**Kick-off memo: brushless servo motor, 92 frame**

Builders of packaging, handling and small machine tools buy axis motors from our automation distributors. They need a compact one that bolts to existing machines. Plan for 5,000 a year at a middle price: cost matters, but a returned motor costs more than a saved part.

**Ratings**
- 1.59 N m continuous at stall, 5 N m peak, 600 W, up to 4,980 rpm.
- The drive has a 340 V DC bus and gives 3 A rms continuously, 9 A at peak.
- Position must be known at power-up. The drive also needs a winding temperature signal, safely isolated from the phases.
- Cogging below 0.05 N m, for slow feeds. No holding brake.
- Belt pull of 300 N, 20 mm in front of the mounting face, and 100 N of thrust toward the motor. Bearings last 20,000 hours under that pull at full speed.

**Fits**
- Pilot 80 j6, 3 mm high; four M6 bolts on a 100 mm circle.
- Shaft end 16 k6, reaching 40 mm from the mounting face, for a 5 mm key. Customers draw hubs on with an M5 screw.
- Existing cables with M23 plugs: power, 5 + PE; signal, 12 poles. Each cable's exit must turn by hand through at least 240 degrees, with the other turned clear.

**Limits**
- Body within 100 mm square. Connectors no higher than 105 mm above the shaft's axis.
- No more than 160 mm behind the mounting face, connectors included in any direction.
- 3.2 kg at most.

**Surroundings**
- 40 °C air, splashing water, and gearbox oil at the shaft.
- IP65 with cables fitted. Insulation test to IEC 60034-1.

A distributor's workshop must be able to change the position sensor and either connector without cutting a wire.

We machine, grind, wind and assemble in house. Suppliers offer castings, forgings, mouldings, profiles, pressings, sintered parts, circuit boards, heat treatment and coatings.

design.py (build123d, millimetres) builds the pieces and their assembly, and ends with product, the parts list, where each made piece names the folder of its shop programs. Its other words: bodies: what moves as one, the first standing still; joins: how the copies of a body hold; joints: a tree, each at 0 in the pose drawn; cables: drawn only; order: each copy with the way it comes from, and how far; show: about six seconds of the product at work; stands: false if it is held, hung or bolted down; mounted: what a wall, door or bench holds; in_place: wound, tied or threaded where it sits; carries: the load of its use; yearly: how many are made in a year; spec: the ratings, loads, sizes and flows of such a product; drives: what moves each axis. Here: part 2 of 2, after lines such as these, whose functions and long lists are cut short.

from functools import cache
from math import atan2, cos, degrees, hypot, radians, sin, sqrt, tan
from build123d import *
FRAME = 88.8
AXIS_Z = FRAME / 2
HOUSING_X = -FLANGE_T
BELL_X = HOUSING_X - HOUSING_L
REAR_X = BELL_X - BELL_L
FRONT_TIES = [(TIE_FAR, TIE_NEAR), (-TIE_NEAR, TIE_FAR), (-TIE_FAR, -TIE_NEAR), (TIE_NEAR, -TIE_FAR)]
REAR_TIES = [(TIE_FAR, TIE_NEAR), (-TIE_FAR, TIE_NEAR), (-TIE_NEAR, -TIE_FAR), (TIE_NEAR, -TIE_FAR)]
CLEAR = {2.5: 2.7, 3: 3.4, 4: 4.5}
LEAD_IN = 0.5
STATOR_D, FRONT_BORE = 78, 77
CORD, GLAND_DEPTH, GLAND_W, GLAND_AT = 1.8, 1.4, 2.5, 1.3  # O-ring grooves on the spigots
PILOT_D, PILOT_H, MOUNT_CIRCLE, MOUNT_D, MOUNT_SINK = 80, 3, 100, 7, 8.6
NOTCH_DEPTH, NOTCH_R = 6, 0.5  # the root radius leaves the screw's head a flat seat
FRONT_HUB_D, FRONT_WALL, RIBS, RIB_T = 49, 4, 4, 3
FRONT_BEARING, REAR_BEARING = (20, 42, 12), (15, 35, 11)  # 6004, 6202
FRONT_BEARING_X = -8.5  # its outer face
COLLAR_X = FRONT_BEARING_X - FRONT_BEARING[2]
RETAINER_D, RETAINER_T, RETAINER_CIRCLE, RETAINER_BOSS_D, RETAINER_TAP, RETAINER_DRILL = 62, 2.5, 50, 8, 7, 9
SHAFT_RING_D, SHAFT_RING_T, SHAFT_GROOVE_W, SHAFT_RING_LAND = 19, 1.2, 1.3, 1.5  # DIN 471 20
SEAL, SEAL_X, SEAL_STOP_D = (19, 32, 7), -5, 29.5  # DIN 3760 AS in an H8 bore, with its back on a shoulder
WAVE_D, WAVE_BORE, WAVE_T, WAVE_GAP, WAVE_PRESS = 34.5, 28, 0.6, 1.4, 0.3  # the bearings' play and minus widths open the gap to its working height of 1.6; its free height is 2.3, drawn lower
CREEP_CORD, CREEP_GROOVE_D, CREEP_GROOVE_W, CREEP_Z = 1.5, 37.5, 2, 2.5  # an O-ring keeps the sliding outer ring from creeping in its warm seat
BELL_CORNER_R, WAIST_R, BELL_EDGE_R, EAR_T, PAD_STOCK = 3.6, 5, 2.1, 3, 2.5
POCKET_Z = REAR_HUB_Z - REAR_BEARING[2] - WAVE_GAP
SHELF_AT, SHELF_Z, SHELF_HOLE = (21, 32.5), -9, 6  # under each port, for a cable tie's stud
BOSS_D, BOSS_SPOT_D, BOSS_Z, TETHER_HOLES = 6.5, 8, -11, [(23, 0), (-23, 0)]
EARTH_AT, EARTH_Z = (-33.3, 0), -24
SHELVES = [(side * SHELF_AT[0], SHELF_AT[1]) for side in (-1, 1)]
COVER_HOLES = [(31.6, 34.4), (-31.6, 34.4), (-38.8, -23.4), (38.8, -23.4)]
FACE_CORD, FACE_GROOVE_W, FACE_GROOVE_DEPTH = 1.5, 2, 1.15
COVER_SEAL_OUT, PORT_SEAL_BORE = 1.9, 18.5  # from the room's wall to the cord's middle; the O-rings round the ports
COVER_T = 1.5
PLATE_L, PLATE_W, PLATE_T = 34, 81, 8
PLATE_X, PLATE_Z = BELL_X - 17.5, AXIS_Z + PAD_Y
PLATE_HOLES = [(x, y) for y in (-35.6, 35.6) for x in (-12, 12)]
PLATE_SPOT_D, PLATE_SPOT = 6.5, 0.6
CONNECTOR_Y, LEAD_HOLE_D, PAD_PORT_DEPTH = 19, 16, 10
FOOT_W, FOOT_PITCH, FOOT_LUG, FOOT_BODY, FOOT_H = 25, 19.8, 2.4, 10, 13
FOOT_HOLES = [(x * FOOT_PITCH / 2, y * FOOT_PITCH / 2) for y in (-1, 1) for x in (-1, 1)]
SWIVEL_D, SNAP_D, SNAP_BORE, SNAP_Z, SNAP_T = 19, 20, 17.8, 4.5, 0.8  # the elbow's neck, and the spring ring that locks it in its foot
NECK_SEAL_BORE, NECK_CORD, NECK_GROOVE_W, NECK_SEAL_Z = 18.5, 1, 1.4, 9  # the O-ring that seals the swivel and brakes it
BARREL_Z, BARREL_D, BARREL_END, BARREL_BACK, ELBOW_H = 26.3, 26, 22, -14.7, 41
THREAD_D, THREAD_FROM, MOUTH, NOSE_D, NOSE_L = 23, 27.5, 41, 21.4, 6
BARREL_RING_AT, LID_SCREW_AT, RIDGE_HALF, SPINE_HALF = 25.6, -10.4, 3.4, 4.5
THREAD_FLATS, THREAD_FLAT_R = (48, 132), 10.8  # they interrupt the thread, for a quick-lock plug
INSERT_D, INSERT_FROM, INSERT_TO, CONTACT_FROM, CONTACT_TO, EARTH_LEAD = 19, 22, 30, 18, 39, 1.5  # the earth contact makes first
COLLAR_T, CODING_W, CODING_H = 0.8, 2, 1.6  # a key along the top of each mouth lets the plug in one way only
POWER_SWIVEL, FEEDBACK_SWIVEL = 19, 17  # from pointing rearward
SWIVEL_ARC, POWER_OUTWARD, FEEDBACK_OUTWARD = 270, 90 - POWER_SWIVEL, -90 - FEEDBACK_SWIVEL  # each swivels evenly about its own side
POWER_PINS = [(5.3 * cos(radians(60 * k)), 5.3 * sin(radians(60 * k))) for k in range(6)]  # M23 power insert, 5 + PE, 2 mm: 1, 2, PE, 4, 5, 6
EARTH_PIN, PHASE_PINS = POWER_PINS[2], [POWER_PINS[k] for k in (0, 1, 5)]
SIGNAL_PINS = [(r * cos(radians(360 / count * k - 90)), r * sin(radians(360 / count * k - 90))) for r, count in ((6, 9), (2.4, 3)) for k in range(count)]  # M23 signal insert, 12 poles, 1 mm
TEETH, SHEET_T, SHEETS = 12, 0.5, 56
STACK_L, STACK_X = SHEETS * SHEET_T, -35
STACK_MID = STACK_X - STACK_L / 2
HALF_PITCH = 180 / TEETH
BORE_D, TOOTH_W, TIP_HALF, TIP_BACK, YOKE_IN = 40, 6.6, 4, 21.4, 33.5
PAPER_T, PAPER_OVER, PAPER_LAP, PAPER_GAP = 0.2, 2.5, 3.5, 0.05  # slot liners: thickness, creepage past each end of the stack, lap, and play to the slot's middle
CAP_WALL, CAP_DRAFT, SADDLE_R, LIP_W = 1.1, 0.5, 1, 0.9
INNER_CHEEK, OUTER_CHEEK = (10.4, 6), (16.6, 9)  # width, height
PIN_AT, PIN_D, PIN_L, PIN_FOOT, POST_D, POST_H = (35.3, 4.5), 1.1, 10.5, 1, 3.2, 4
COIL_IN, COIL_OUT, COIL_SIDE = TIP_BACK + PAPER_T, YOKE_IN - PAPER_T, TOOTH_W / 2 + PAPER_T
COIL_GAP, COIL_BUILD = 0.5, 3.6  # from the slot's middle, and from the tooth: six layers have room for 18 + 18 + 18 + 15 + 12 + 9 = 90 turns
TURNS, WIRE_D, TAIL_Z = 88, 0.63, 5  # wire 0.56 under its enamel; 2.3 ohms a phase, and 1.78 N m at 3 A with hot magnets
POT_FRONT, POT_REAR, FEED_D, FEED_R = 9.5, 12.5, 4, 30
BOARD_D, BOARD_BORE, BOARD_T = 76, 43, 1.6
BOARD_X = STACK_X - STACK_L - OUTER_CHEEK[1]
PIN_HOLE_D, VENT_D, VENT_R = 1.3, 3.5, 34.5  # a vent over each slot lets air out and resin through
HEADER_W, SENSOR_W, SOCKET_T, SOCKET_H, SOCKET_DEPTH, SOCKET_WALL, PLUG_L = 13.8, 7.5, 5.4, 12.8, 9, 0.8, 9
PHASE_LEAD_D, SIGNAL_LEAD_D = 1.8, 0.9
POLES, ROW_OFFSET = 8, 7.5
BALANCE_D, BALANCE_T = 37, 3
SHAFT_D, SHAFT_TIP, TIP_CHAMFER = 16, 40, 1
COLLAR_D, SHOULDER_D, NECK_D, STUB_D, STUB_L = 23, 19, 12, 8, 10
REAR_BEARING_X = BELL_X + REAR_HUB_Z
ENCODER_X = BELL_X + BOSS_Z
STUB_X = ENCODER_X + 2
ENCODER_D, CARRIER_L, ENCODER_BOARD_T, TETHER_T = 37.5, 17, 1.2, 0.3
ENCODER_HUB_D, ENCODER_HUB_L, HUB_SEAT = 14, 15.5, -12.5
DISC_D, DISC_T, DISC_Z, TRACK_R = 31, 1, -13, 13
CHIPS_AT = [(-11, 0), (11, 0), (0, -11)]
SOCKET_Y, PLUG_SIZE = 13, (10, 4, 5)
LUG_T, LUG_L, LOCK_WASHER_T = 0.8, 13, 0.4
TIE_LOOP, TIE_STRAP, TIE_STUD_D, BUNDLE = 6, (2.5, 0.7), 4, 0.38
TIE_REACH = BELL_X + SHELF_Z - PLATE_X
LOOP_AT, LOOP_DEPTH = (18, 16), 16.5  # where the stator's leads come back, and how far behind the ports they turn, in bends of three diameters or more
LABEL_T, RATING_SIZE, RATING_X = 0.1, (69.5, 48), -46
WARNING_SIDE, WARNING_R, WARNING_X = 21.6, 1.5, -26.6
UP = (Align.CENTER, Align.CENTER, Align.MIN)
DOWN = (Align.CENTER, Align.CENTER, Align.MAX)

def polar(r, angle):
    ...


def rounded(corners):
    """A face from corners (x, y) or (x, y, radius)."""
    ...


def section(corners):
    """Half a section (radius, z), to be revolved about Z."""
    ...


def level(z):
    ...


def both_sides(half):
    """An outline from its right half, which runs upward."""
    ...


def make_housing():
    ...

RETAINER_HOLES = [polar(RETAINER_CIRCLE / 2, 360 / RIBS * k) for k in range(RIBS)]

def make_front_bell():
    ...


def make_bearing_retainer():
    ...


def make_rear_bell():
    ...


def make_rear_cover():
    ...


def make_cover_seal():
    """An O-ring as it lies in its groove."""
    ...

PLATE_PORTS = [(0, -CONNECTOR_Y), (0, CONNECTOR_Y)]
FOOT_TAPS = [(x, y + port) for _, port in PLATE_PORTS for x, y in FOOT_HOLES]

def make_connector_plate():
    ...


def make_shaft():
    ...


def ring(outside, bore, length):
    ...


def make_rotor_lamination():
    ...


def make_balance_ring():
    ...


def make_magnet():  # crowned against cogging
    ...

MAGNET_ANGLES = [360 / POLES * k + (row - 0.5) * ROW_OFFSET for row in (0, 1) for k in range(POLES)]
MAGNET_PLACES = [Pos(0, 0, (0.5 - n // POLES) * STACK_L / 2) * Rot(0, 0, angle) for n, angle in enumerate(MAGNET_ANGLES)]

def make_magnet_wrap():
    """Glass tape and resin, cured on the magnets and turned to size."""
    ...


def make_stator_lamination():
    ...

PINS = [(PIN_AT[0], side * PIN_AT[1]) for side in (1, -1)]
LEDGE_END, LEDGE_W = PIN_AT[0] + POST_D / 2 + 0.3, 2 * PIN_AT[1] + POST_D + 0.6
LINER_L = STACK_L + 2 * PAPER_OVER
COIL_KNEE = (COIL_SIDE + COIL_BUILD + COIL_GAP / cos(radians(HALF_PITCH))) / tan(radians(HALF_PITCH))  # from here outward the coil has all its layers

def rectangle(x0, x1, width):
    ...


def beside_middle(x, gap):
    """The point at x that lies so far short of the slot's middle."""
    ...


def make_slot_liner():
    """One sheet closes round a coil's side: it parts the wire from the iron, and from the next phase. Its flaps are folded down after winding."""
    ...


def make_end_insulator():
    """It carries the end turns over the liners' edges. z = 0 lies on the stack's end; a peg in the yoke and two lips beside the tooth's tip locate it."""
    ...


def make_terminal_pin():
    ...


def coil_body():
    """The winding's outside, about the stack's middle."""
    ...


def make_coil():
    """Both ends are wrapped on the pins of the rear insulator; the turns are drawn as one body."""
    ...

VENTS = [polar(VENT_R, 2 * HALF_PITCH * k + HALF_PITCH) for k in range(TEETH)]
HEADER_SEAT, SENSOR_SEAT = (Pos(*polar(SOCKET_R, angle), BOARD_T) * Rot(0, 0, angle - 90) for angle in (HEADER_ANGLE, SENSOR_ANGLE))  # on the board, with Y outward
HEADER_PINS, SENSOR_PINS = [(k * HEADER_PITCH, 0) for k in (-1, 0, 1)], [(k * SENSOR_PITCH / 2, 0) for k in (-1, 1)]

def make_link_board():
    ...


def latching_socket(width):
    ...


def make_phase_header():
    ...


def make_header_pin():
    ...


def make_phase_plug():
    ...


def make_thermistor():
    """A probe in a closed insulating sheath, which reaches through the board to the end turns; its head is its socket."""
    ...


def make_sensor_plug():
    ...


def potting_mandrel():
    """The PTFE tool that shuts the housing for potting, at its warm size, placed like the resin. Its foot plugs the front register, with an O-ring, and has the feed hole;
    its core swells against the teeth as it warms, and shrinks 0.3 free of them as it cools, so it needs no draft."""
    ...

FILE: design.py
def make_potting():
    """The resin round the end turns and in the slots, fed from below under vacuum; its sprue is cut off. Z points rearward, from the stack's middle."""
    half, board_z = STACK_L / 2, STACK_L / 2 + OUTER_CHEEK[1]
    with BuildPart() as tooth:
        add(coil_body())
        extrude(rectangle(TIP_BACK - CAP_WALL, COIL_IN, INNER_CHEEK[0]), amount=half + INNER_CHEEK[1], both=True)
        extrude(rectangle(COIL_OUT, YOKE_IN + CAP_WALL, OUTER_CHEEK[0]), amount=board_z, both=True)
        extrude(rectangle(YOKE_IN, LEDGE_END + 0.2, LEDGE_W), amount=half + POST_H, both=True)
        with Locations(*[(x, y, half + POST_H) for x, y in PINS]):
            Box(PIN_D + 2 * WIRE_D + 0.1, PIN_D + 2 * WIRE_D + 0.1, 2, align=UP)
            Cylinder(PIN_D / 2, PIN_FOOT + PIN_L - POST_H, align=UP)
    with BuildSketch() as liners:  # with the wedge that each leaves free beside its coil
        RegularPolygon(YOKE_IN, TEETH, major_radius=False, rotation=HALF_PITCH)
        RegularPolygon(TIP_BACK, TEETH, major_radius=False, rotation=HALF_PITCH, mode=Mode.SUBTRACT)
        with PolarLocations(0, TEETH):
            for side in (1, -1):
                add(rounded([(x, side * y) for x, y in (beside_middle(COIL_KNEE, COIL_GAP), (COIL_OUT, COIL_SIDE + COIL_BUILD), beside_middle(COIL_OUT, COIL_GAP))]), mode=Mode.SUBTRACT)
    with BuildSketch() as iron:
        Circle(STATOR_D)
        RegularPolygon(YOKE_IN, TEETH, major_radius=False, rotation=HALF_PITCH, mode=Mode.SUBTRACT)
    with BuildPart() as resin:
        with Locations((0, 0, half)):
            Cylinder(STATOR_D / 2, POT_REAR, align=UP)
            Cylinder(FRONT_BORE / 2, STACK_L + POT_FRONT, align=DOWN)
        add(potting_mandrel(), mode=Mode.SUBTRACT)
        extrude(iron.sketch, amount=half, both=True, mode=Mode.SUBTRACT)
        extrude(liners.sketch, amount=LINER_L / 2, both=True, mode=Mode.SUBTRACT)
        with PolarLocations(0, TEETH):
            add(tooth.part, mode=Mode.SUBTRACT)
        with PolarLocations(TIP_BACK - CAP_WALL, TEETH):  # the teeth's tips
            Box(2 * CAP_WALL, 2 * TIP_HALF, STACK_L, mode=Mode.SUBTRACT)
        with BuildSketch(level(board_z)):
            Circle(BOARD_D / 2)
            Circle(BOARD_BORE / 2, mode=Mode.SUBTRACT)
            with Locations(*VENTS):
                Circle(VENT_D / 2, mode=Mode.SUBTRACT)
        extrude(amount=BOARD_T, mode=Mode.SUBTRACT)
        with Locations(Pos(0, 0, board_z) * SENSOR_SEAT):
            add(make_thermistor(), mode=Mode.SUBTRACT)
        with Locations(Pos(0, 0, board_z) * HEADER_SEAT):
            add(latching_socket(HEADER_W), mode=Mode.SUBTRACT)
            with Locations(*HEADER_PINS):
                add(make_header_pin(), mode=Mode.SUBTRACT)
    return resin.part


# ---------------------------------------------------------------- bearings, rings and seals

def race(bearing):
    bore, outside, _ = bearing
    return bore + 0.32 * (outside - bore)


def make_inner_ring(bearing):
    return ring(race(bearing), bearing[0], bearing[2])


def make_outer_ring(bearing):
    with BuildPart() as outer:
        add(ring(bearing[1], race(bearing) + 0.5, bearing[2]))
        chamfer(outer.edges().filter_by(GeomType.CIRCLE).group_by(SortBy.RADIUS)[-1], 0.3)
    return outer.part


def circlip(outside, bore, thickness, lug_r, lug_d, lug_angle):
    with BuildPart() as clip:
        with BuildSketch():
            Circle(outside / 2)
            Circle(bore / 2, mode=Mode.SUBTRACT)
            Polygon((0, 0), polar(outside, -lug_angle), polar(outside, lug_angle), align=None, mode=Mode.SUBTRACT)
            with Locations(polar(lug_r, lug_angle), polar(lug_r, -lug_angle)):
                Circle(lug_d / 2)
                Circle(lug_d / 5, mode=Mode.SUBTRACT)
        extrude(amount=thickness)
    return clip.part


def make_shaft_ring():
    return circlip(24.2, SHAFT_RING_D, SHAFT_RING_T, 11.6, 3.8, 14)


def make_wave_washer():
    """Three waves, which press on the rear bearing's outer ring."""
    rise = (WAVE_GAP + WAVE_PRESS - WAVE_T) / 2
    rims = [Edge.make_spline([Vector(*polar(d / 2, a), rise * (1 - cos(radians(3 * a)))) for a in range(0, 360, 10)], periodic=True) for d in (WAVE_BORE, WAVE_D)]
    with BuildPart() as washer:
        add(Solid.extrude(Face.make_surface_from_curves(*rims), (0, 0, WAVE_T)))
    return washer.part


def make_shaft_seal():
    """Its open side and sprung lip face outward, against water and gearbox oil; grease lies between that lip and the dust lip at its back."""
    lip, rim, width = SEAL[0] / 2 - 0.15, SEAL[1] / 2 + 0.05, SEAL[2]
    with BuildPart() as seal:
        revolve(section([(rim - 0.5, 0), (rim, 0.8), (rim, width), (rim - 1.7, width), (rim - 1.7, 2), (lip + 2.4, 2), (lip + 2.4, width - 0.8), (lip + 1, width - 0.8), (lip, width - 1.8),
                         (lip + 1.2, 2.8), (lip + 1.2, 2), (lip + 0.05, 0.7), (lip + 0.5, 0.3), (lip + 2, 1), (lip + 2, 0)]), Axis.Z)
    return seal.part


def make_o_ring(bore, cord):
    with BuildPart() as o_ring:
        Torus((bore + cord) / 2, cord / 2)
    return o_ring.part


def socket_screw(d, length, head, key):
    """head: its half section above the bearing face."""
    top = head[-1][1]
    with BuildPart() as screw:
        revolve(section([(0, -length), (0.38 * d, -length), (d / 2, 0.12 * d - length), (d / 2, 0), *head, (0, top)]), Axis.Z)
        with BuildSketch(level(top)):
            RegularPolygon(key / 2, 6, major_radius=False)
        extrude(amount=-0.55 * top, mode=Mode.SUBTRACT)
    return screw.part


def make_cap_screw(d, length):  # ISO 4762
    r, key = {2.5: (2.25, 2), 3: (2.75, 2.5), 4: (3.5, 3)}[d]
    return socket_screw(d, length, [(r, 0), (r, 0.9 * d), (0.9 * r, d)], key)


def make_knurled_screw(d, length):  # ISO 4762, with a straight knurl round its head
    with BuildPart() as screw:
        add(make_cap_screw(d, length))
        with BuildSketch(level(0.15 * d)):
            with PolarLocations(screw.part.bounding_box().max.X, 30, start_angle=6):
                Rectangle(0.15, 0.15, rotation=45)
        extrude(amount=d, mode=Mode.SUBTRACT)
    return screw.part


def make_button_screw(d, length):  # ISO 7380
    r, high, key = {3: (2.85, 1.65, 2), 4: (3.8, 2.2, 2.5)}[d]
    return socket_screw(d, length, [(r, 0), (r, 0.15 * high), (0.7 * r, 0.8 * high, d), (0.41 * r, high)], key)


# ---------------------------------------------------------------- encoder and earth

def make_encoder_body():
    """The moulded carrier: a cup round the hub's bearing, with the lamp under the code track."""
    r, floor = ENCODER_D / 2, -TETHER_T - 1.5
    with BuildPart() as body:
        revolve(section([(ENCODER_HUB_D / 2 + 0.05, -TETHER_T), (12, -TETHER_T), (12, floor), (r, floor), (r, -CARRIER_L), (r - 2, -CARRIER_L), (r - 2, floor - 3),
                         (10, floor - 3), (10, DISC_Z + 3), (ENCODER_HUB_D / 2 + 0.05, DISC_Z + 3)]), Axis.Z)
        with Locations((0, -TRACK_R, floor - 3)):
            Cylinder(2.4, floor - 3 - DISC_Z - 1, align=DOWN)
    return body.part


def make_code_disc():
    return ring(DISC_D, ENCODER_HUB_D, DISC_T)


def make_encoder_board():
    with BuildPart() as board:
        add(ring(ENCODER_D, 9, ENCODER_BOARD_T))
        with Locations((0, -TRACK_R, ENCODER_BOARD_T)):  # the optical sensor, over the code track
            Box(7, 5, 2.5, align=UP)
    return board.part


def make_encoder_chip():
    with BuildPart() as chip:
        Box(7, 7, 1.4, align=DOWN)
        chamfer(chip.edges().group_by(Axis.Z)[0], 0.3)
    return chip.part


def make_encoder_socket():
    """Its origin is its floor; it opens upward."""
    width, thick, _ = PLUG_SIZE
    with BuildPart() as socket:
        with Locations((0, 1, 0)):
            Box(width + 2, 4, thick + 2)
        with Locations((0, 3, 0)):
            Box(width + 0.1, 6, thick + 0.1, mode=Mode.SUBTRACT)
            with Locations((0, 0, -thick / 2)):  # key slot
                Box(2.1, 6, 2.2, mode=Mode.SUBTRACT)
    return socket.part


def make_encoder_tether():
    """A flat spring: stiff against turning, soft along the shaft."""
    with BuildPart() as tether:
        with BuildSketch():
            Circle(ENCODER_D / 2)
            SlotCenterToCenter(2 * TETHER_HOLES[0][0], BOSS_D)
            Circle(ENCODER_HUB_D / 2 + 1, mode=Mode.SUBTRACT)
            with PolarLocations(0, 2):
                SlotArc(Edge.make_circle(14.5, start_angle=-70, end_angle=70), 2.5, mode=Mode.SUBTRACT)
            with Locations(*TETHER_HOLES):
                Circle(CLEAR[3] / 2, mode=Mode.SUBTRACT)
        extrude(amount=-TETHER_T)
    return tether.part


def make_encoder_hub():
    face, r = STUB_X - ENCODER_X, ENCODER_HUB_D / 2
    floor = face - STUB_L - 0.5
    with BuildPart() as hub:
        revolve(section([(STUB_D / 2 + 0.3, face), (r, face), (r, -ENCODER_HUB_L), (4, -ENCODER_HUB_L), (4, HUB_SEAT), (CLEAR[4] / 2, HUB_SEAT), (CLEAR[4] / 2, floor), (STUB_D / 2, floor), (STUB_D / 2, face - 0.3)]), Axis.Z)
    return hub.part


def make_encoder_plug():
    """Its origin is the socket's floor."""
    width, thick, high = PLUG_SIZE
    with BuildPart() as plug:
        Box(width, high, thick, align=(Align.CENTER, Align.MIN, Align.CENTER))
        with Locations((0, 0, -thick / 2)):
            Box(2, high, 2, align=(Align.CENTER, Align.MIN, Align.CENTER))
    return plug.part


def make_cable_tie():
    """Its fir-tree stud points to -Z; the loop stands out under the middle of the port."""
    width, thick = TIE_STRAP
    stem, barb = TIE_STUD_D / 2 - 0.7, TIE_STUD_D / 2 + 0.15
    with BuildPart() as tie:
        barbs = [point for z in range(1, SHELF_HOLE - 1) for point in ((stem, -z), (barb, -z), (barb, -z - 0.2), (stem, -z - 0.7))]
        revolve(section([(0, 0), (stem, 0), *barbs, (0, barbs[-1][1])]), Axis.Z)
        Cylinder(BOSS_D / 2 - 0.5, 1, align=UP)
        Box(3, width + 1, TIE_REACH - TIE_LOOP / 2, align=UP)
        with BuildSketch(Plane.XZ):
            with Locations((0, TIE_REACH)):
                Circle(TIE_LOOP / 2 + thick)
                Circle(TIE_LOOP / 2, mode=Mode.SUBTRACT)
        extrude(amount=width / 2, both=True)
    return tie.part


def make_lock_washer():  # DIN 6798 A 3.2; its teeth are drawn flat
    with BuildPart() as washer:
        with BuildSketch():
            Circle(3)
            Circle(1.6, mode=Mode.SUBTRACT)
            with PolarLocations(3, 9):
                Rectangle(1.4, 0.3, mode=Mode.SUBTRACT)
        extrude(amount=LOCK_WASHER_T)
    return washer.part


def make_earth_lug():
    with BuildPart() as lug:
        with BuildSketch():
            Circle(3)
            Rectangle(LUG_L - 4, 3, align=(Align.MIN, Align.CENTER))
            Circle(1.6, mode=Mode.SUBTRACT)
        extrude(amount=LUG_T)
        with BuildSketch(Plane.YZ.offset(LUG_L)):
            with Locations((0, 1.6)):
                Circle(1.7)
        extrude(amount=-6)
    return lug.part


# ---------------------------------------------------------------- connectors

def make_foot():
    bore, recess = SWIVEL_D / 2, SNAP_D / 2 + 0.6
    with BuildPart() as foot:
        with BuildSketch():
            RectangleRounded(FOOT_W, FOOT_W, 2.5)
        extrude(amount=FOOT_BODY)
        Cylinder(FOOT_W / 2 - 0.2, FOOT_H, align=UP)
        with Locations((-6.5, -FOOT_W / 2, 0)):  # the swivel's stop
            Box(3, 3, FOOT_H - 0.2, align=(Align.CENTER, Align.MIN, Align.MIN))
        with BuildSketch(level(FOOT_LUG)):
            with GridLocations(FOOT_PITCH + 5, FOOT_PITCH + 5, 2, 2):
                RectangleRounded(10, 10, 2.5)
        extrude(amount=FOOT_H, mode=Mode.SUBTRACT)
        revolve(section([(0, 0), (11.2, 0), (11.2, FACE_GROOVE_DEPTH), (9, FACE_GROOVE_DEPTH), (9, 0.1), (LEAD_HOLE_D / 2, 0.1), (LEAD_HOLE_D / 2, 3), (bore, 3), (bore, SNAP_Z), (recess, SNAP_Z),
                         (recess, SNAP_Z + SNAP_T), (bore, SNAP_Z + SNAP_T), (bore, FOOT_H - LEAD_IN), (bore + LEAD_IN, FOOT_H), (0, FOOT_H)]), Axis.Z, mode=Mode.SUBTRACT)
        with Locations((0, 0, NECK_SEAL_Z)):
            Cylinder(NECK_SEAL_BORE / 2 + NECK_CORD, NECK_GROOVE_W, mode=Mode.SUBTRACT)
        with Locations(*FOOT_HOLES):
            Hole(CLEAR[2.5] / 2)
    return foot.part


def make_swivel_ring():
    with BuildPart() as spring:
        add(ring(SNAP_D, SNAP_BORE, SNAP_T))
        Box(SNAP_D, 2, SNAP_T, align=(Align.MIN, Align.CENTER, Align.MIN), mode=Mode.SUBTRACT)
    return spring.part


BARREL = Plane((0, 0, BARREL_Z), x_dir=(0, 1, 0), z_dir=(1, 0, 0))


@cache
def elbow_shell():
    r, neck, groove, crown = BARREL_D / 2, SWIVEL_D / 2 - 0.04, SNAP_BORE / 2 - 0.04, ELBOW_H - BARREL_Z
    side_view = [(BARREL_END, 0), (BARREL_END, ELBOW_H - 1.3), (BARREL_BACK, ELBOW_H, 1.5), (BARREL_BACK, 0)]
    with BuildPart() as elbow:
        with BuildSketch(BARREL.offset(BARREL_END)):  # the barrel rises to a ridge
            Circle(r)
            add(rounded(both_sides([polar(r, 47), (RIDGE_HALF, crown, 2)])))
        extrude(amount=BARREL_BACK + 3 - BARREL_END)
        for side in (1, -1):  # the back corners are bevelled
            split(bisect_by=Plane((-5.2, side * r, 0), z_dir=(-1, side * 1.2, 0)), keep=Keep.BOTTOM)
        revolve(section([(0, 3.05), (groove - 0.2, 3.05), (neck, SNAP_Z - 0.3), (neck, SNAP_Z), (groove, SNAP_Z), (groove, SNAP_Z + SNAP_T + 0.05), (neck, SNAP_Z + SNAP_T + 0.05),
                         (neck, FOOT_H), (r - 0.1, FOOT_H), (r - 0.1, FOOT_H + 1.6), (r - 0.5, BARREL_Z - 1), (0, BARREL_Z - 1)]), Axis.Z)
        spine = both_sides([(SPINE_HALF, FOOT_H + 0.1 - BARREL_Z), (SPINE_HALF, crown - 1.2), (RIDGE_HALF - 0.5, crown)])
        extrude(BARREL.offset(BARREL_BACK) * rounded(spine), amount=4)
        extrude(Plane.XZ * rounded(side_view), amount=BARREL_D, both=True, mode=Mode.INTERSECT)
        with BuildSketch(level(FOOT_H + 2.7)):  # a flute down each side of the spine
            with Locations((BARREL_BACK + 1.8, SPINE_HALF + 0.2), (BARREL_BACK + 1.8, -SPINE_HALF - 0.2)):
                Circle(0.7)
        extrude(amount=18, mode=Mode.SUBTRACT)
        with Locations((BARREL_BACK + 1.7, 0, FOOT_H + 0.1)):  # the lid's hinge
            Box(3.2, 14, 2.6, align=UP)
        with BuildSketch(Plane.XY.offset(BARREL_Z - 6)):  # spanner flats
            with Locations((9.8, r + 1.2), (9.8, -r - 1.2)):
                RectangleRounded(7, 4, 1)
        extrude(amount=12, mode=Mode.SUBTRACT)
        for at, angle, end in ((r, 25, -2.4), (r, 42, -5), (r + 0.6, 63, -3), (r, -33, 10.2)):  # grip lines
            with BuildSketch(BARREL.offset(BARREL_END - 2.2)):
                with Locations(polar(at, angle), polar(at, 180 - angle)):
                    Circle(0.3)
            extrude(amount=end - BARREL_END + 2.2, mode=Mode.SUBTRACT)
        with BuildPart(mode=Mode.SUBTRACT):  # the lid's seam
            extrude(Plane.XZ * rounded([(13.6, 13.7), (-5.2, 33), (-10, 33), (-10, 32.6), (-5.4, 32.6), (13, 13.7)]), amount=r, both=True)
            with BuildSketch(BARREL):
                Circle(r - 0.4)
            extrude(amount=BARREL_END, both=True, mode=Mode.SUBTRACT)
            Cylinder(r - 0.05, BARREL_Z - 4, align=UP, mode=Mode.SUBTRACT)
        with Locations((LID_SCREW_AT, 0, ELBOW_H - 2)):  # the lid's screw, sunk
            Cylinder(2.9, 3, align=UP, mode=Mode.SUBTRACT)
            Cylinder(2.5, 1.7, align=UP)
        with BuildSketch(level(ELBOW_H)):
            with Locations((LID_SCREW_AT, 0)):
                RegularPolygon(1.5, 3)
                RegularPolygon(1.5, 3, rotation=60)
        extrude(amount=-1.5, mode=Mode.SUBTRACT)
    return elbow.part


def coding_key(inside, length):
    """Along the top of a mouth of that radius."""
    with BuildPart() as key:
        with Locations((0, inside + 0.3, 0)):
            Box(CODING_W, CODING_H + 0.3, length, align=(Align.CENTER, Align.MAX, Align.MIN))
    return key.part


def make_elbow(nose, keyed):
    """nose: the smooth length in front of the thread. keyed: the shell has the coding key, and not the insert."""
    crest, root = THREAD_D / 2, THREAD_D / 2 - 0.6
    turns = [p for k in range(int(MOUTH - nose - THREAD_FROM)) for p in ((root, THREAD_FROM + k), (crest, THREAD_FROM + k + 0.44), (crest, THREAD_FROM + k + 0.56))]
    outside = [(11.2, BARREL_END), (11.2, BARREL_RING_AT - 1), (10.2, BARREL_RING_AT - 1), (10.2, BARREL_RING_AT + 1), (root, BARREL_RING_AT + 1), *turns, (NOSE_D / 2, turns[-1][1] + 0.5), (NOSE_D / 2, MOUTH - 0.3), (NOSE_D / 2 - 0.3, MOUTH)]
    with BuildPart() as elbow:
        add(elbow_shell())
        revolve(BARREL * section([(0, BARREL_END), *outside, (0, MOUTH)]), Axis(BARREL.origin, BARREL.z_dir))
        revolve(BARREL * section([(0, -8.5), (8.5, -8.5), (8.5, INSERT_FROM), (INSERT_D / 2, INSERT_FROM), (INSERT_D / 2, MOUTH), (0, MOUTH)]), Axis(BARREL.origin, BARREL.z_dir), mode=Mode.SUBTRACT)
        Cylinder(LEAD_HOLE_D / 2, BARREL_Z, align=UP, mode=Mode.SUBTRACT)
        with BuildSketch(BARREL.offset(BARREL_RING_AT + 1)):
            for angle in THREAD_FLATS:
                with Locations(polar(THREAD_FLAT_R + 1, angle)):
                    Rectangle(2, 4, rotation=angle)
        extrude(amount=MOUTH, mode=Mode.SUBTRACT)
        if keyed:
            with Locations(BARREL.offset(INSERT_TO)):
                add(coding_key(INSERT_D / 2, MOUTH - INSERT_TO - 1))
    return elbow.part


def make_insert(pins, d, collar):
    with BuildPart() as insert:
        Cylinder(INSERT_D / 2, INSERT_TO - INSERT_FROM, align=UP)
        if collar:
            add(ring(INSERT_D, INSERT_D - 2 * COLLAR_T, MOUTH - INSERT_FROM - 0.3))
            add(coding_key(INSERT_D / 2 - COLLAR_T, MOUTH - INSERT_FROM - 1))
        with Locations(*pins):
            Hole(d / 2)
    return insert.part


def make_contact(d, lead=0):
    """A pin with its crimp barrel, from the barrel's end."""
    length, barrel = CONTACT_TO + lead - CONTACT_FROM, INSERT_FROM - CONTACT_FROM
    with BuildPart() as contact:
        revolve(section([(0, 0), (0.75 * d, 0), (0.75 * d, barrel), (d / 2, barrel), (d / 2, length, 0.45 * d), (0, length)]), Axis.Z)
    return contact.part


def make_rating_label():
    with BuildPart() as label:
        with BuildSketch():
            RectangleRounded(*RATING_SIZE, 0.8)
        extrude(amount=LABEL_T)
    return label.part


def make_warning_label():
    high = WARNING_SIDE * sin(radians(60))
    base = (WARNING_R - high) / 2
    with BuildPart() as label:
        extrude(rounded([(-WARNING_SIDE / 2, base, WARNING_R), (WARNING_SIDE / 2, base, WARNING_R), (0, base + high, WARNING_R)]), amount=LABEL_T)
    return label.part


# ---------------------------------------------------------------- places

def on_axis(x, turn=0):
    """Z toward the shaft's tip."""
    return Pos(x, 0, AXIS_Z) * Plane.YZ.location * Rot(0, 0, turn)


def rearward(x, across=0, up=0):
    """Z toward the cover."""
    return on_axis(x) * Pos(across, up) * Rot(0, 180, 0)


TOOTH_ANGLES = [2 * HALF_PITCH * k for k in range(TEETH)]
POWER_FOOT, FEEDBACK_FOOT = (Pos(PLATE_X, y, PLATE_Z + PLATE_T) for _, y in PLATE_PORTS)
POWER_ELBOW, FEEDBACK_ELBOW = POWER_FOOT * Rot(0, 0, 180 + POWER_SWIVEL), FEEDBACK_FOOT * Rot(0, 0, 180 + FEEDBACK_SWIVEL)
POWER_BARREL, FEEDBACK_BARREL = POWER_ELBOW * BARREL.location, FEEDBACK_ELBOW * BARREL.location
EARTH_LUG = rearward(BELL_X + EARTH_Z, *EARTH_AT) * Rot(0, 0, 105)
ENCODER_BOARD = on_axis(ENCODER_X - CARRIER_L - ENCODER_BOARD_T)
PLUG = ENCODER_BOARD * Pos(0, SOCKET_Y, -PLUG_SIZE[1] / 2 - 1)
HEADER, SENSOR = rearward(BOARD_X) * HEADER_SEAT, rearward(BOARD_X) * SENSOR_SEAT

if __name__ == "__main__":
    stator_lamination, rotor_lamination, insulator, coil, pin = make_stator_lamination(), make_rotor_lamination(), make_end_insulator(), make_coil(), make_terminal_pin()
    magnet, balance_ring, liner, header_pin, foot, swivel_ring, cable_tie = make_magnet(), make_balance_ring(), make_slot_liner(), make_header_pin(), make_foot(), make_swivel_ring(), make_cable_tie()
    bell_screw, foot_screw, tether_screw = make_knurled_screw(4, 12), make_cap_screw(2.5, 8), make_cap_screw(3, 5)
    cover_screw, plate_screw, retainer_screw = make_button_screw(4, 8), make_button_screw(3, 12), make_button_screw(3, 8)
    power_contact, signal_contact, barrel_ring, port_ring = make_contact(2), make_contact(1), make_o_ring(20, 1.8), make_o_ring(PORT_SEAL_BORE, FACE_CORD)
    neck_ring = make_o_ring(NECK_SEAL_BORE, NECK_CORD)
    assembly = Compound(children=[
        on_axis(HOUSING_X) * make_housing(),  # Housing-1
        on_axis(0) * make_front_bell(),  # Front bell-1
        on_axis(BELL_X) * make_rear_bell(),  # Rear bell-1
        on_axis(REAR_X + FACE_GROOVE_DEPTH / 2) * make_cover_seal(),  # Cover O-ring-1
        on_axis(REAR_X) * make_rear_cover(),  # Rear cover-1
        *[Pos(PLATE_X, y, PLATE_Z + FACE_GROOVE_DEPTH / 2) * port_ring for _, y in PLATE_PORTS],  # Plate O-ring
        Pos(PLATE_X, 0, PLATE_Z) * make_connector_plate(),  # Connector plate-1
        *[on_axis(-NOTCH_DEPTH) * Pos(*at) * bell_screw for at in FRONT_TIES],  # Front screw
        *[rearward(BELL_X - EAR_T, *at) * bell_screw for at in REAR_TIES],  # Rear screw
        *[rearward(REAR_X - COVER_T, *at) * cover_screw for at in COVER_HOLES],  # Cover screw
        *[Pos(PLATE_X + x, y, PLATE_Z + PLATE_T - PLATE_SPOT) * plate_screw for x, y in PLATE_HOLES],  # Plate screw
        on_axis(HOUSING_X - GLAND_AT - GLAND_W / 2) * make_o_ring(74, CORD),  # Front O-ring-1
        on_axis(BELL_X + GLAND_AT + GLAND_W / 2) * make_o_ring(75, CORD),  # Rear O-ring-1
        *[on_axis(STACK_X - SHEET_T * (n + 1), a) * stator_lamination for a in TOOTH_ANGLES for n in range(SHEETS)],  # Stator lamination

        *[on_axis(STACK_MID, a) * Rot(turn, 0, 0) * liner for a in TOOTH_ANGLES for turn in (0, 180)],  # Slot liner
        *[on_axis(STACK_X, a) * insulator for a in TOOTH_ANGLES],  # End insulator
        *[on_axis(STACK_X - STACK_L, a) * Rot(180, 0, 0) * insulator for a in TOOTH_ANGLES],  # End insulator
        *[on_axis(STACK_X - STACK_L - PIN_FOOT - PIN_L, a) * Pos(*at) * pin for a in TOOTH_ANGLES for at in PINS],  # Terminal pin
        *[on_axis(STACK_MID, a) * coil for a in TOOTH_ANGLES],  # Coil
        rearward(BOARD_X) * make_link_board(),  # Link board-1
        HEADER * make_phase_header(),  # Phase header-1
        *[HEADER * Pos(*at) * header_pin for at in HEADER_PINS],  # Header pin
        HEADER * make_phase_plug(),  # Phase plug-1
        SENSOR * make_thermistor(),  # Thermistor-1
        SENSOR * make_sensor_plug(),  # Sensor plug-1
        rearward(STACK_MID) * make_potting(),  # Potting-1
        on_axis(0) * make_shaft(),  # Shaft-1
        *[on_axis(STACK_X - SHEET_T * (n + 1)) * rotor_lamination for n in range(SHEETS // 2)],  # Rotor lamination
        *[rearward(STACK_MID - SHEET_T * n) * rotor_lamination for n in range(SHEETS // 2)],  # Rotor lamination
        *[on_axis(x) * balance_ring for x in (STACK_X, STACK_X - STACK_L - BALANCE_T)],  # Balance ring
        *[on_axis(STACK_MID) * place * magnet for place in MAGNET_PLACES],  # Magnet
        on_axis(STACK_MID) * make_magnet_wrap(),  # Magnet wrap-1
        on_axis(COLLAR_X) * make_inner_ring(FRONT_BEARING),  # Front bearing inner ring-1
        on_axis(COLLAR_X) * make_outer_ring(FRONT_BEARING),  # Front bearing outer ring-1
        on_axis(REAR_BEARING_X - REAR_BEARING[2]) * make_inner_ring(REAR_BEARING),  # Rear bearing inner ring-1
        on_axis(REAR_BEARING_X - REAR_BEARING[2]) * make_outer_ring(REAR_BEARING),  # Rear bearing outer ring-1
        rearward(COLLAR_X) * make_bearing_retainer(),  # Bearing retainer-1
        *[rearward(COLLAR_X - RETAINER_T, *at) * retainer_screw for at in RETAINER_HOLES],  # Retainer screw
        on_axis(FRONT_BEARING_X) * make_shaft_ring(),  # Shaft circlip-1
        on_axis(SEAL_X) * make_shaft_seal(),  # Shaft seal-1
        on_axis(BELL_X + CREEP_Z + CREEP_GROOVE_W / 2) * make_o_ring(34.5, CREEP_CORD),  # Bearing O-ring-1
        on_axis(BELL_X + POCKET_Z) * make_wave_washer(),  # Wave washer-1
        on_axis(ENCODER_X) * make_encoder_body(),  # Encoder body-1
        on_axis(ENCODER_X) * make_encoder_tether(),  # Encoder tether-1
        on_axis(ENCODER_X) * make_encoder_hub(),  # Encoder hub-1
        on_axis(ENCODER_X + DISC_Z - DISC_T) * make_code_disc(),  # Code disc-1
        ENCODER_BOARD * make_encoder_board(),  # Encoder board-1
        *[ENCODER_BOARD * Pos(*at) * make_encoder_chip() for at in CHIPS_AT],  # Encoder chip
        PLUG * make_encoder_socket(),  # Encoder socket-1
        PLUG * make_encoder_plug(),  # Encoder plug-1
        rearward(ENCODER_X + HUB_SEAT) * make_cap_screw(4, 12),  # Hub screw-1
        *[rearward(ENCODER_X - TETHER_T, *at) * tether_screw for at in TETHER_HOLES],  # Tether screw
        EARTH_LUG * make_earth_lug(),  # Earth lug-1
        EARTH_LUG * Pos(0, 0, LUG_T) * make_lock_washer(),  # Earth washer-1
        EARTH_LUG * Pos(0, 0, LUG_T + LOCK_WASHER_T) * make_cap_screw(3, 6),  # Earth screw-1
        POWER_FOOT * foot,  # Power foot-1
        POWER_ELBOW * make_elbow(NOSE_L, False),  # Power elbow-1
        POWER_BARREL * Pos(0, 0, INSERT_FROM) * make_insert(POWER_PINS, 2, True),  # Power insert-1
        *[POWER_BARREL * Pos(*at, CONTACT_FROM) * power_contact for at in POWER_PINS if at != EARTH_PIN],  # Power contact
        POWER_BARREL * Pos(*EARTH_PIN, CONTACT_FROM) * make_contact(2, EARTH_LEAD),  # Earth contact-1
        FEEDBACK_FOOT * foot,  # Feedback foot-1
        FEEDBACK_ELBOW * make_elbow(1, True),  # Feedback elbow-1
        FEEDBACK_BARREL * Pos(0, 0, INSERT_FROM) * make_insert(SIGNAL_PINS, 1, False),  # Feedback insert-1
        *[FEEDBACK_BARREL * Pos(*at, CONTACT_FROM) * signal_contact for at in SIGNAL_PINS],  # Signal contact
        *[barrel * Pos(0, 0, BARREL_RING_AT) * barrel_ring for barrel in (POWER_BARREL, FEEDBACK_BARREL)],  # Barrel O-ring
        *[place * Pos(0, 0, FACE_GROOVE_DEPTH / 2) * port_ring for place in (POWER_FOOT, FEEDBACK_FOOT)],  # Foot O-ring
        POWER_FOOT * Pos(0, 0, SNAP_Z) * swivel_ring,  # Power swivel ring-1
        FEEDBACK_FOOT * Pos(0, 0, SNAP_Z) * swivel_ring,  # Feedback swivel ring-1
        POWER_FOOT * Pos(0, 0, NECK_SEAL_Z) * neck_ring,  # Power swivel O-ring-1
        FEEDBACK_FOOT * Pos(0, 0, NECK_SEAL_Z) * neck_ring,  # Feedback swivel O-ring-1
        *[rearward(BELL_X + SHELF_Z, *at) * cable_tie for at in SHELVES],  # Cable tie
        *[Pos(PLATE_X + x, y, PLATE_Z + PLATE_T + FOOT_LUG) * foot_screw for x, y in FOOT_TAPS],  # Foot screw
        Pos(RATING_X, 0, FRAME) * make_rating_label(),  # Rating label-1
        Pos(WARNING_X, -FRAME / 2, AXIS_Z) * Rot(90, 0, 0) * make_warning_label(),  # Warning label-1
    ])


# ---------------------------------------------------------------- product

def copies(name, last, first=1):
    return [f"{name}-{n}" for n in range(first, last + 1)]


def stack(k):
    return copies("Stator lamination", SHEETS * (k + 1), SHEETS * k + 1)


def made(folder, material, finish):
    return {"folder": folder, "material": material, "finish": finish}


def bought(name, material, finish, grams, **more):
    return {"bought": name, "material": material, "finish": finish, "grams": grams, **more}


def put(names, way, travel):
    return {"put": names if isinstance(names, list) else [names], "from": list(way), "travel": travel}


def o_ring(size):
    return {"bought": f"ORING {size}", "material": "rubber FKM"}


def swivel(side, foot, outward, other, other_outward):
    """The receptacle's own stop ends the arc; it has all of it while its neighbour points outward."""
    return {"name": f"{side} swivel", "type": "hinge", "on": "frame", "moves": f"{side} elbow", "at": list(foot.position), "axis": [0, 0, 1],
            "range": [outward - SWIVEL_ARC / 2, outward + SWIVEL_ARC / 2], "after": {f"{other} swivel": other_outward}, "holds_by": [f"{side.title()} foot-1", f"{side.title()} elbow-1"]}


def way(body, place, at, heading):
    """A point of a lead, given in the frame of a piece."""
    start, end = ((place * Pos(p)).position for p in (Vector(at), Vector(at) + Vector(heading).normalized()))
    return [body, [round(v, 2) for v in start], [round(v, 3) for v in end - start]]


def lead(d, colour, start, side, pin):
    """A lead from its start up through its tie, pad, plate, foot and elbow to its contact."""
    elbow, shelf = {"power": (POWER_ELBOW, SHELVES[0]), "feedback": (FEEDBACK_ELBOW, SHELVES[1])}[side]
    across, up = pin
    lane = (-BUNDLE * up, BUNDLE * across)
    tie = Pos(PLATE_X, shelf[0], AXIS_Z + shelf[1]) * Rot(*elbow.orientation)
    return {"d": d, "finish": f"{colour} plastic", "through": [
        *start, way("frame", tie, (*lane, 0), (0, 0, 1)), way("frame", elbow, (*lane, -PLATE_T + 2), (0, 0, 1)),
        way(f"{side} elbow", elbow, (*lane, FOOT_H), (0, 0, 1)), way(f"{side} elbow", elbow, (CONTACT_FROM - 5, across, BARREL_Z + up), (1, 0, 0)),
        way(f"{side} elbow", elbow, (CONTACT_FROM, across, BARREL_Z + up), (1, 0, 0))]}


def from_plug(place, at, outward, n):
    """The nth lead of a stator's plug runs rearward, and outward in a loop, whose slack lets the plug be drawn."""
    back = way("frame", place, (*at, SOCKET_H + PLUG_L), (0, 0, 1))
    _, (_, across, up), _ = back
    start, end = Vector(across, up - AXIS_Z), Vector(outward * (LOOP_AT[0] + 3 * n), LOOP_AT[1] - 2 * n)
    return [back, way("frame", on_axis(PLATE_X), (start + end) / 2 - Vector(0, 0, LOOP_DEPTH), end - start), way("frame", on_axis(PLATE_X), (end.X, end.Y, -7), (0, 0.3, 1))]


FRONT, REAR, TOP, NEAR = (1, 0, 0), (-1, 0, 0), (0, 0, 1), (0, -1, 0)
POWER_PARTS = ["Power elbow-1", "Power insert-1", *copies("Power contact", len(POWER_PINS) - 1), "Earth contact-1"]
FEEDBACK_PARTS = ["Feedback elbow-1", "Feedback insert-1", *copies("Signal contact", len(SIGNAL_PINS))]
CORE, MAGNETS = copies("Rotor lamination", SHEETS), copies("Magnet", 2 * POLES)
POWER = "M23 right-angle swivel receptacle with snap-on foot, power, keyed 5 + PE, 630 V 30 A, IP67 when mated"
FEEDBACK = "M23 right-angle swivel receptacle with snap-on foot, signal, keyed 12 poles, 125 V 7 A, IP67 when mated"
PHASE_HEADER = "keyed board header for potting, 3 poles, 4.2 pitch, 600 V 13 A, to 150 C"
ENCODER = "absolute encoder 37.5 mm, blind hollow shaft 8 mm, with spring tether, 5 V 0.5 W, to 115 C"
DRIVE_END_BEARING, REAR_END_BEARING = (f"ball bearing {size}-2Z/C3, shielded, polyurea grease to 150 C" for size in (6004, 6202))  # C3 keeps play in the pressed rings
BRIGHT, BLACK_STEEL = "stainless steel", "blackened steel"
LOCKED = [("Hub screw", 1, "Shaft-1"), ("Front screw", 4, "Housing-1"), ("Rear screw", 4, "Housing-1"), ("Tether screw", 2, "Rear bell-1"), ("Retainer screw", RIBS, "Front bell-1"),
          ("Cover screw", 4, "Rear bell-1"), ("Plate screw", 4, "Rear bell-1"), ("Foot screw", 8, "Connector plate-1")]

product = {
    "name": "Brushless servo motor, 92 frame, 1.59 N m",
    "yearly": 5000,
    "pieces": {
        "Housing": made("housing", "aluminium 6063-T6", "black anodised"),
        "Front bell": made("front_bell", "aluminium A356", "cast aluminium"),
        "Rear bell": made("rear_bell", "aluminium A356", "cast aluminium"),
        "Rear cover": made("rear_cover", "steel DC01", "black paint"),
        "Connector plate": made("connector_plate", "aluminium 6061-T6", "black anodised"),
        "Shaft": made("shaft", "steel C45", "steel"),
        "Rotor lamination": made("rotor_lamination", "electrical steel M400-50A", "steel"),
        "Balance ring": made("balance_ring", "aluminium 6061-T6", "aluminium"),
        "Stator lamination": made("stator_lamination", "electrical steel M400-50A", "steel"),
        "End insulator": made("end_insulator", "PPS-GF40", "#b89868 plastic"),
        "Bearing retainer": made("bearing_retainer", "structural steel S355", "zinc steel"),
        "Link board": made("link_board", "FR4", "green plastic"),
        "Coil": bought(f"enamelled copper winding wire 0.56 mm, grade 2, class H, {TURNS} turns", "copper", "copper", 18),
        "Slot liner": bought(f"aramid slot paper {PAPER_T} x {LINER_L:g}, class H, from the roll", "aramid paper", "#e8dfc0 plastic", 0.2, flexible=True),  # the winder cuts and creases it
        "Terminal pin": bought("tinned terminal pin 1.1 x 10.5, knurled foot", "phosphor bronze", "tin", 0.08),
        "Thermistor": bought("NTC probe 10 kOhm with keyed 2-pole socket, 3.2 sheath, reinforced insulation 4 kV, to 180 C", "PPS-GF40", "blue plastic", 0.7),
        "Sensor plug": bought("keyed latching crimp plug, 2 poles, 2.5 pitch, to 150 C", "PA6-GF30 V0", "blue plastic", 0.7),
        "Phase header": bought(PHASE_HEADER, "PPS-GF40", "black plastic", 0.9),
        "Header pin": bought(PHASE_HEADER, "brass", "tin", 0.1),
        "Phase plug": bought("keyed latching crimp plug, 3 poles, 4.2 pitch, 600 V 13 A, to 150 C", "PA6-GF30 V0", "white plastic", 1.6),
        "Potting": bought("thermally conductive epoxy potting resin, class H", "epoxy", "#3b3430 plastic", 100),
        "Magnet": bought("neodymium arc magnet N38SH, nickel plated", "neodymium", "nickel", 3.4),
        "Magnet wrap": bought("resin-impregnated glass banding tape", "glass fibre", "#d8cf9c plastic", 4.6),
        "Front bearing inner ring": bought(DRIVE_END_BEARING, "bearing steel 100Cr6", "steel", 21),
        "Front bearing outer ring": bought(DRIVE_END_BEARING, "bearing steel 100Cr6", "steel", 48),
        "Rear bearing inner ring": bought(REAR_END_BEARING, "bearing steel 100Cr6", "steel", 13),
        "Rear bearing outer ring": bought(REAR_END_BEARING, "bearing steel 100Cr6", "steel", 32),
        "Shaft circlip": bought("circlip DIN 471 20 x 1.2", "spring steel", BLACK_STEEL, 1.3, flexible=True),
        "Wave washer": bought("wave spring washer 34.5 x 28 x 0.6 for 6202, free height 2.3, 140 N at 1.6", "spring steel", BLACK_STEEL, 1.5, flexible=True),
        "Shaft seal": bought("radial shaft seal DIN 3760 AS 19 x 32 x 7, greased between its lips", "rubber FKM", "black rubber", 6),
        "Front O-ring": o_ring("74x1.8"),
        "Rear O-ring": o_ring("75x1.8"),
        "Bearing O-ring": o_ring("34.5x1.5"),
        "Barrel O-ring": o_ring("20x1.8"),
        "Foot O-ring": o_ring("18.5x1.5"),
        "Plate O-ring": o_ring("18.5x1.5"),
        "Cover O-ring": bought("O-ring 83 x 1.5", "rubber FKM", "black rubber", 0.9),
        "Encoder body": bought(ENCODER, "PPS-GF40", "dark grey plastic", 22),
        "Code disc": bought(ENCODER, "glass", "clear", 1.5),
        "Encoder board": bought(ENCODER, "FR4", "green plastic", 4),
        "Encoder chip": bought(ENCODER, "epoxy", "black plastic", 0.2),
        "Encoder socket": bought(ENCODER, "PA6", "white plastic", 0.3),
        "Encoder tether": bought(ENCODER, "stainless spring steel 301", BRIGHT, 2),
        "Encoder hub": bought(ENCODER, "stainless steel 303", BRIGHT, 14),
        "Encoder plug": bought("keyed crimp plug, 6 poles, 1.25 pitch", "PA6", "white plastic", 0.3),
        "Earth lug": bought("ring terminal M3 for 0.75 mm2", "copper", "tin", 0.7),
        "Earth washer": bought("serrated lock washer DIN 6798 A 3.2", "spring steel", "zinc steel", 0.05),
        "Cable tie": bought("heat-stabilised push-mount cable tie 2.5 x 100, for a 4 mm blind hole", "PA6", "white plastic", 0.4, flexible=True),
        "Power foot": bought(POWER, "zinc", "nickel", 21),
        "Power elbow": bought(POWER, "zinc", "nickel", 92),
        "Power insert": bought(POWER, "PA6-GF30 V0", "#7a1f1c plastic", 3.6),
        "Power contact": bought(POWER, "brass", "gold", 0.7),
        "Earth contact": bought(POWER, "brass", "gold", 0.7),
        "Power swivel ring": bought(POWER, "stainless spring steel 301", BRIGHT, 0.4, flexible=True),
        "Feedback swivel ring": bought(FEEDBACK, "stainless spring steel 301", BRIGHT, 0.4, flexible=True),
        "Power swivel O-ring": bought(POWER, "rubber FKM", "black rubber", 0.1),
        "Feedback swivel O-ring": bought(FEEDBACK, "rubber FKM", "black rubber", 0.1),
        "Feedback foot": bought(FEEDBACK, "zinc", "nickel", 21),
        "Feedback elbow": bought(FEEDBACK, "zinc", "nickel", 92),
        "Feedback insert": bought(FEEDBACK, "PA6-GF30 V0", "black plastic", 3),
        "Signal contact": bought(FEEDBACK, "brass", "gold", 0.2),
        "Front screw": {"bought": "ISO4762 M4x12", "finish": BLACK_STEEL},
        "Rear screw": {"bought": "ISO4762 M4x12", "finish": BLACK_STEEL},
        "Hub screw": {"bought": "ISO4762 M4x12", "finish": BLACK_STEEL},
        "Retainer screw": {"bought": "ISO7380 M3x8"},
        "Cover screw": {"bought": "ISO7380 M4x8", "finish": BRIGHT},
        "Plate screw": {"bought": "ISO7380 M3x12", "finish": BRIGHT},
        "Foot screw": {"bought": "ISO4762 M2.5x8", "finish": BRIGHT},
        "Tether screw": {"bought": "ISO4762 M3x5"},
        "Earth screw": {"bought": "ISO4762 M3x6"},
        "Rating label": bought("self-adhesive polyester rating label 70 x 48", "PET", "white plastic", 0.5),
        "Warning label": bought("self-adhesive hot-surface label ISO 7010 W017", "PET", "#e6d21e plastic", 0.03),
    },
    "bodies": {
        "frame": ["Housing-1"],
        "rotor": ["Shaft-1", *CORE, *MAGNETS, *copies("Balance ring", 2), "Magnet wrap-1", "Front bearing inner ring-1", "Rear bearing inner ring-1", "Shaft circlip-1", "Encoder hub-1", "Code disc-1", "Hub screw-1"],
        "power elbow": [*POWER_PARTS, "Barrel O-ring-1"],
        "feedback elbow": [*FEEDBACK_PARTS, "Barrel O-ring-2"],
    },
    "joins": [
        *[[a, b, "press"] for k in range(TEETH) for a, b in zip(stack(k), stack(k)[1:])],  # dimple into pit, in the stacking die
        *[[a, b, "weld"] for k in range(TEETH) for a, b in zip(stack(k), stack((k + 1) % TEETH))],  # one laser seam in the groove of each joint, over the stack's length
        *[[stack(k)[-1], "Potting-1", "glue"] for k in range(TEETH)],  # the welded ring is also a shrink fit in the housing, as a whole
        *[[name, "Potting-1", "glue"] for name in ("Housing-1", "Link board-1", "Thermistor-1", "Phase header-1", *copies("Coil", TEETH), *copies("Slot liner", 2 * TEETH))],
        *[[name, "Link board-1", "solder"] for name in copies("Header pin", len(HEADER_PINS))],
        *[[f"Coil-{k + 1}", f"End insulator-{k + 1 + end}", "tie"] for k in range(TEETH) for end in (0, TEETH)],
        *[[f"Terminal pin-{n + 1}", other, how] for n in range(2 * TEETH) for other, how in ((f"End insulator-{TEETH + n // 2 + 1}", "press"), (f"Coil-{n // 2 + 1}", "solder"), ("Link board-1", "solder"))],
        *[[name, "Shaft-1", "press"] for name in (*CORE, *copies("Balance ring", 2), "Front bearing inner ring-1", "Rear bearing inner ring-1")],
        *[[name, other, "glue"] for n, name in enumerate(MAGNETS) for other in (CORE[SHEETS // 4 + n // POLES * SHEETS // 2], "Magnet wrap-1")],  # each bed spans its half of the core; its middle sheet is named
        *[[screw, tapped, "glue"] for name, count, tapped in LOCKED for screw in copies(name, count)],  # thread locker, of medium strength
        ["Front bearing outer ring-1", "Front bell-1", "press"],
        ["Shaft seal-1", "Front bell-1", "press"],
        ["Rear bearing outer ring-1", "Bearing O-ring-1", "press"],  # the O-ring keeps it from turning, and lets it slide
        ["Phase plug-1", "Phase header-1", "snap"],
        ["Sensor plug-1", "Thermistor-1", "snap"],
        *[[name, "Rear bell-1", "press"] for name in copies("Cable tie", 2)],
        ["Shaft circlip-1", "Shaft-1", "snap"],
        ["Encoder plug-1", "Encoder socket-1", "press"],  # it latches as sold
        ["Rating label-1", "Housing-1", "glue"],
        ["Warning label-1", "Housing-1", "glue"],
    ],
    "joints": [
        {"name": "shaft", "type": "hinge", "on": "frame", "moves": "rotor", "at": [0, 0, AXIS_Z], "axis": [1, 0, 0]},
        swivel("power", POWER_FOOT, POWER_OUTWARD, "feedback", FEEDBACK_OUTWARD),
        swivel("feedback", FEEDBACK_FOOT, FEEDBACK_OUTWARD, "power", POWER_OUTWARD),
    ],
    "drives": [{"joint": "shaft", "by": ["Coil-1", "Magnet-1"], "rated": 1.59, "peak": 5, "speed": 4980 * 6, "brake": False}],
    # Supply: the drive in the cabinet switches its 340 V DC bus into phases U, V, W, 3 A rms at stall and 9 A at peak.
    #   Motor: power contacts 1, 2 and 6 (30 A), leads of 0.75 mm2, phase plug and header (13 A), link board, four coils a phase, star point on the board.
    #   Earth: the leading contact PE, a lead of 0.75 mm2, ring lug on its own locked screw in the rear bell; housing, cover and plate through bare faces and screw seats.
    #   Thermistor: behind its own reinforced insulation and plug, on signal contacts 1 and 2, to the drive's overheat input.
    #   Encoder: 5 V, 0.1 A from the drive on signal contacts 3 and 4; clock and data pairs on 5 to 8. Signal contacts 9 to 12 and power contacts 4 and 5 are spare.
    #   There is no brake. Fuses, current limit and safe torque-off are in the drive.
    "cables": [
        *[lead(PHASE_LEAD_D, colour, from_plug(HEADER, HEADER_PINS[n], -1, n), "power", PHASE_PINS[n]) for n, colour in enumerate(("brown", "black", "grey"))],
        lead(PHASE_LEAD_D, "green", [way("frame", EARTH_LUG, (LUG_L, 0, 1.6), (1, 0, 0)), way("frame", on_axis(PLATE_X), (-22, 21, -5), (1, 1, 1))], "power", EARTH_PIN),
        *[lead(SIGNAL_LEAD_D, "white", from_plug(SENSOR, at, 1, n), "feedback", SIGNAL_PINS[n]) for n, at in enumerate(SENSOR_PINS)],
        *[lead(SIGNAL_LEAD_D, colour, [way("frame", PLUG, (1.25 * (n - 2.5), PLUG_SIZE[2], 0), (0, 1, 0)), way("frame", on_axis(PLATE_X), (14, 24 + n, -11), (1, 0, 0.5))], "feedback", SIGNAL_PINS[n + 2])
          for n, colour in enumerate(("red", "black", "yellow", "orange", "blue", "purple"))],
    ],
    "order": [
        *[{"group": f"segment {k + 1}", "steps": [
            {"put": stack(k)[:1]}, *[put(sheet, REAR, 5) for sheet in stack(k)[1:]],
            put(f"End insulator-{k + 1}", FRONT, 20), put(f"End insulator-{TEETH + k + 1}", REAR, 20), put(copies("Terminal pin", 2 * k + 2, 2 * k + 1), REAR, 15),
            *[put(f"Slot liner-{2 * k + n}", (0, *polar(1, TOOTH_ANGLES[k] + turn)), 10) for n, turn in ((1, 90), (2, -90))],
            {"put": [f"Coil-{k + 1}"], "in_place": "wound"}]} for k in range(TEETH)],
        {"group": "board", "steps": [{"put": ["Link board-1"]}, put(["Phase header-1", *copies("Header pin", len(HEADER_PINS))], REAR, 10)]},
        {"group": "stator", "steps": [{"put": ["@segment 1"]}, *[put(f"@segment {k + 1}", REAR, 55) for k in range(1, TEETH)], put("@board", REAR, 10), put("Thermistor-1", REAR, 15)]},
        {"group": "rotor", "steps": [
            {"put": ["Shaft-1"]}, put("Balance ring-1", REAR, 75), *[put(sheet, REAR, 72) for sheet in CORE], put("Balance ring-2", REAR, 48),
            *[put(name, (0, *polar(1, angle)), 10) for name, angle in zip(MAGNETS, MAGNET_ANGLES)],
            {"put": ["Magnet wrap-1"], "in_place": "wound"}, put(["Rear bearing inner ring-1", "Rear bearing outer ring-1"], REAR, 35)]},
        {"group": "front end", "steps": [
            {"put": ["Front bell-1"]}, put(["Front bearing inner ring-1", "Front bearing outer ring-1"], REAR, 20), put("Bearing retainer-1", REAR, 10), put(copies("Retainer screw", RIBS), REAR, 15),
            put("Front O-ring-1", REAR, 15), put("@rotor", REAR, 70), put("Shaft circlip-1", FRONT, 50),
            put("Shaft seal-1", FRONT, 50)]},  # greased, over a sleeve that covers the keyway
        {"group": "rear end", "steps": [{"put": ["Rear bell-1"]}, put("Rear O-ring-1", FRONT, 15), put("Wave washer-1", FRONT, 20), put("Bearing O-ring-1", FRONT, 15)]},
        {"put": ["Housing-1"]},
        put("@stator", REAR, 65),  # into the warmed housing, with its two sockets upward
        {"put": ["Potting-1"], "in_place": "poured"},  # rear end up on the potting mandrel, under vacuum, to 2 above the board; the mandrel is drawn cold, and the bore honed clean
        put("@front end", FRONT, 100),
        put(copies("Front screw", 4), FRONT, 25),
        put("@rear end", REAR, 35),
        put(copies("Rear screw", 4), REAR, 50),
        put(["Encoder body-1", "Encoder tether-1", "Encoder hub-1", "Code disc-1", "Encoder board-1", *copies("Encoder chip", len(CHIPS_AT)), "Encoder socket-1"], REAR, 35),
        put(["Hub screw-1", *copies("Tether screw", 2)], REAR, 35),  # the hub's clamp holds 1.5 N m either way, against 0.08; the encoder then stores its angle to the magnets
        put(copies("Plate O-ring", 2), TOP, 10),
        put("Connector plate-1", TOP, 15),
        put(copies("Plate screw", 4), TOP, 20),
        put(copies("Foot O-ring", 2), TOP, 10),
        put(["Power foot-1", "Power swivel ring-1", "Power swivel O-ring-1"], TOP, 20),
        put(["Feedback foot-1", "Feedback swivel ring-1", "Feedback swivel O-ring-1"], TOP, 20),
        put(copies("Foot screw", 8), TOP, 25),  # straight down, before the elbows cover them
        put(POWER_PARTS, TOP, 20),  # each elbow is wired at the bench; its plugs and lug drop through the foot, and its neck snaps in
        put(FEEDBACK_PARTS, TOP, 45),
        put(["Phase plug-1", "Sensor plug-1"], REAR, 15),
        {"put": ["Encoder plug-1"], "path": [[0, 0, 5], [-20, 0, 0]]},
        put("Earth lug-1", REAR, 30),
        put("Earth washer-1", REAR, 30),
        put("Earth screw-1", REAR, 35),
        put(copies("Cable tie", 2), REAR, 35),
        put("Barrel O-ring-1", way("frame", POWER_BARREL, (0, 0, 0), (0, 0, 1))[2], 20),
        put("Barrel O-ring-2", way("frame", FEEDBACK_BARREL, (0, 0, 0), (0, 0, 1))[2], 20),
        put("Cover O-ring-1", REAR, 10),
        put("Rear cover-1", REAR, 15),
        put(copies("Cover screw", 4), REAR, 15),
        put("Rating label-1", TOP, 5),
        put("Warning label-1", NEAR, 5),
    ],
    "show": [{"move": {"power swivel": 180 - POWER_SWIVEL, "feedback swivel": -180 - FEEDBACK_SWIVEL}, "seconds": 1.5}, {"move": {"shaft": 1080}, "seconds": 2, "steady": True}, {"move": {"shaft": 900}, "seconds": 0.7},
             {"move": {"shaft": 720}, "seconds": 0.7}, {"move": {"power swivel": 0, "feedback swivel": 0}, "seconds": 1.2}],
    "stands": False,
    "mounted": ["Front bell-1"],
    "carries": [{"on": ["Shaft-1"], "newtons": 300}],  # a belt's pull on the shaft end
    "spec": {"grams": 2800, "size": [None, FRAME, None], "volts": 340, "watts": 600, "ip": 65, "mates": [["Front bell-1", f"PCD {MOUNT_CIRCLE}"]],
             "loads": [{"joint": "shaft", "newton_metres": 5}, {"on": "Shaft-1", "newtons": 100, "way": [-1, 0, 0], "at": [SHAFT_TIP, 0, AXIS_Z]}]},
}
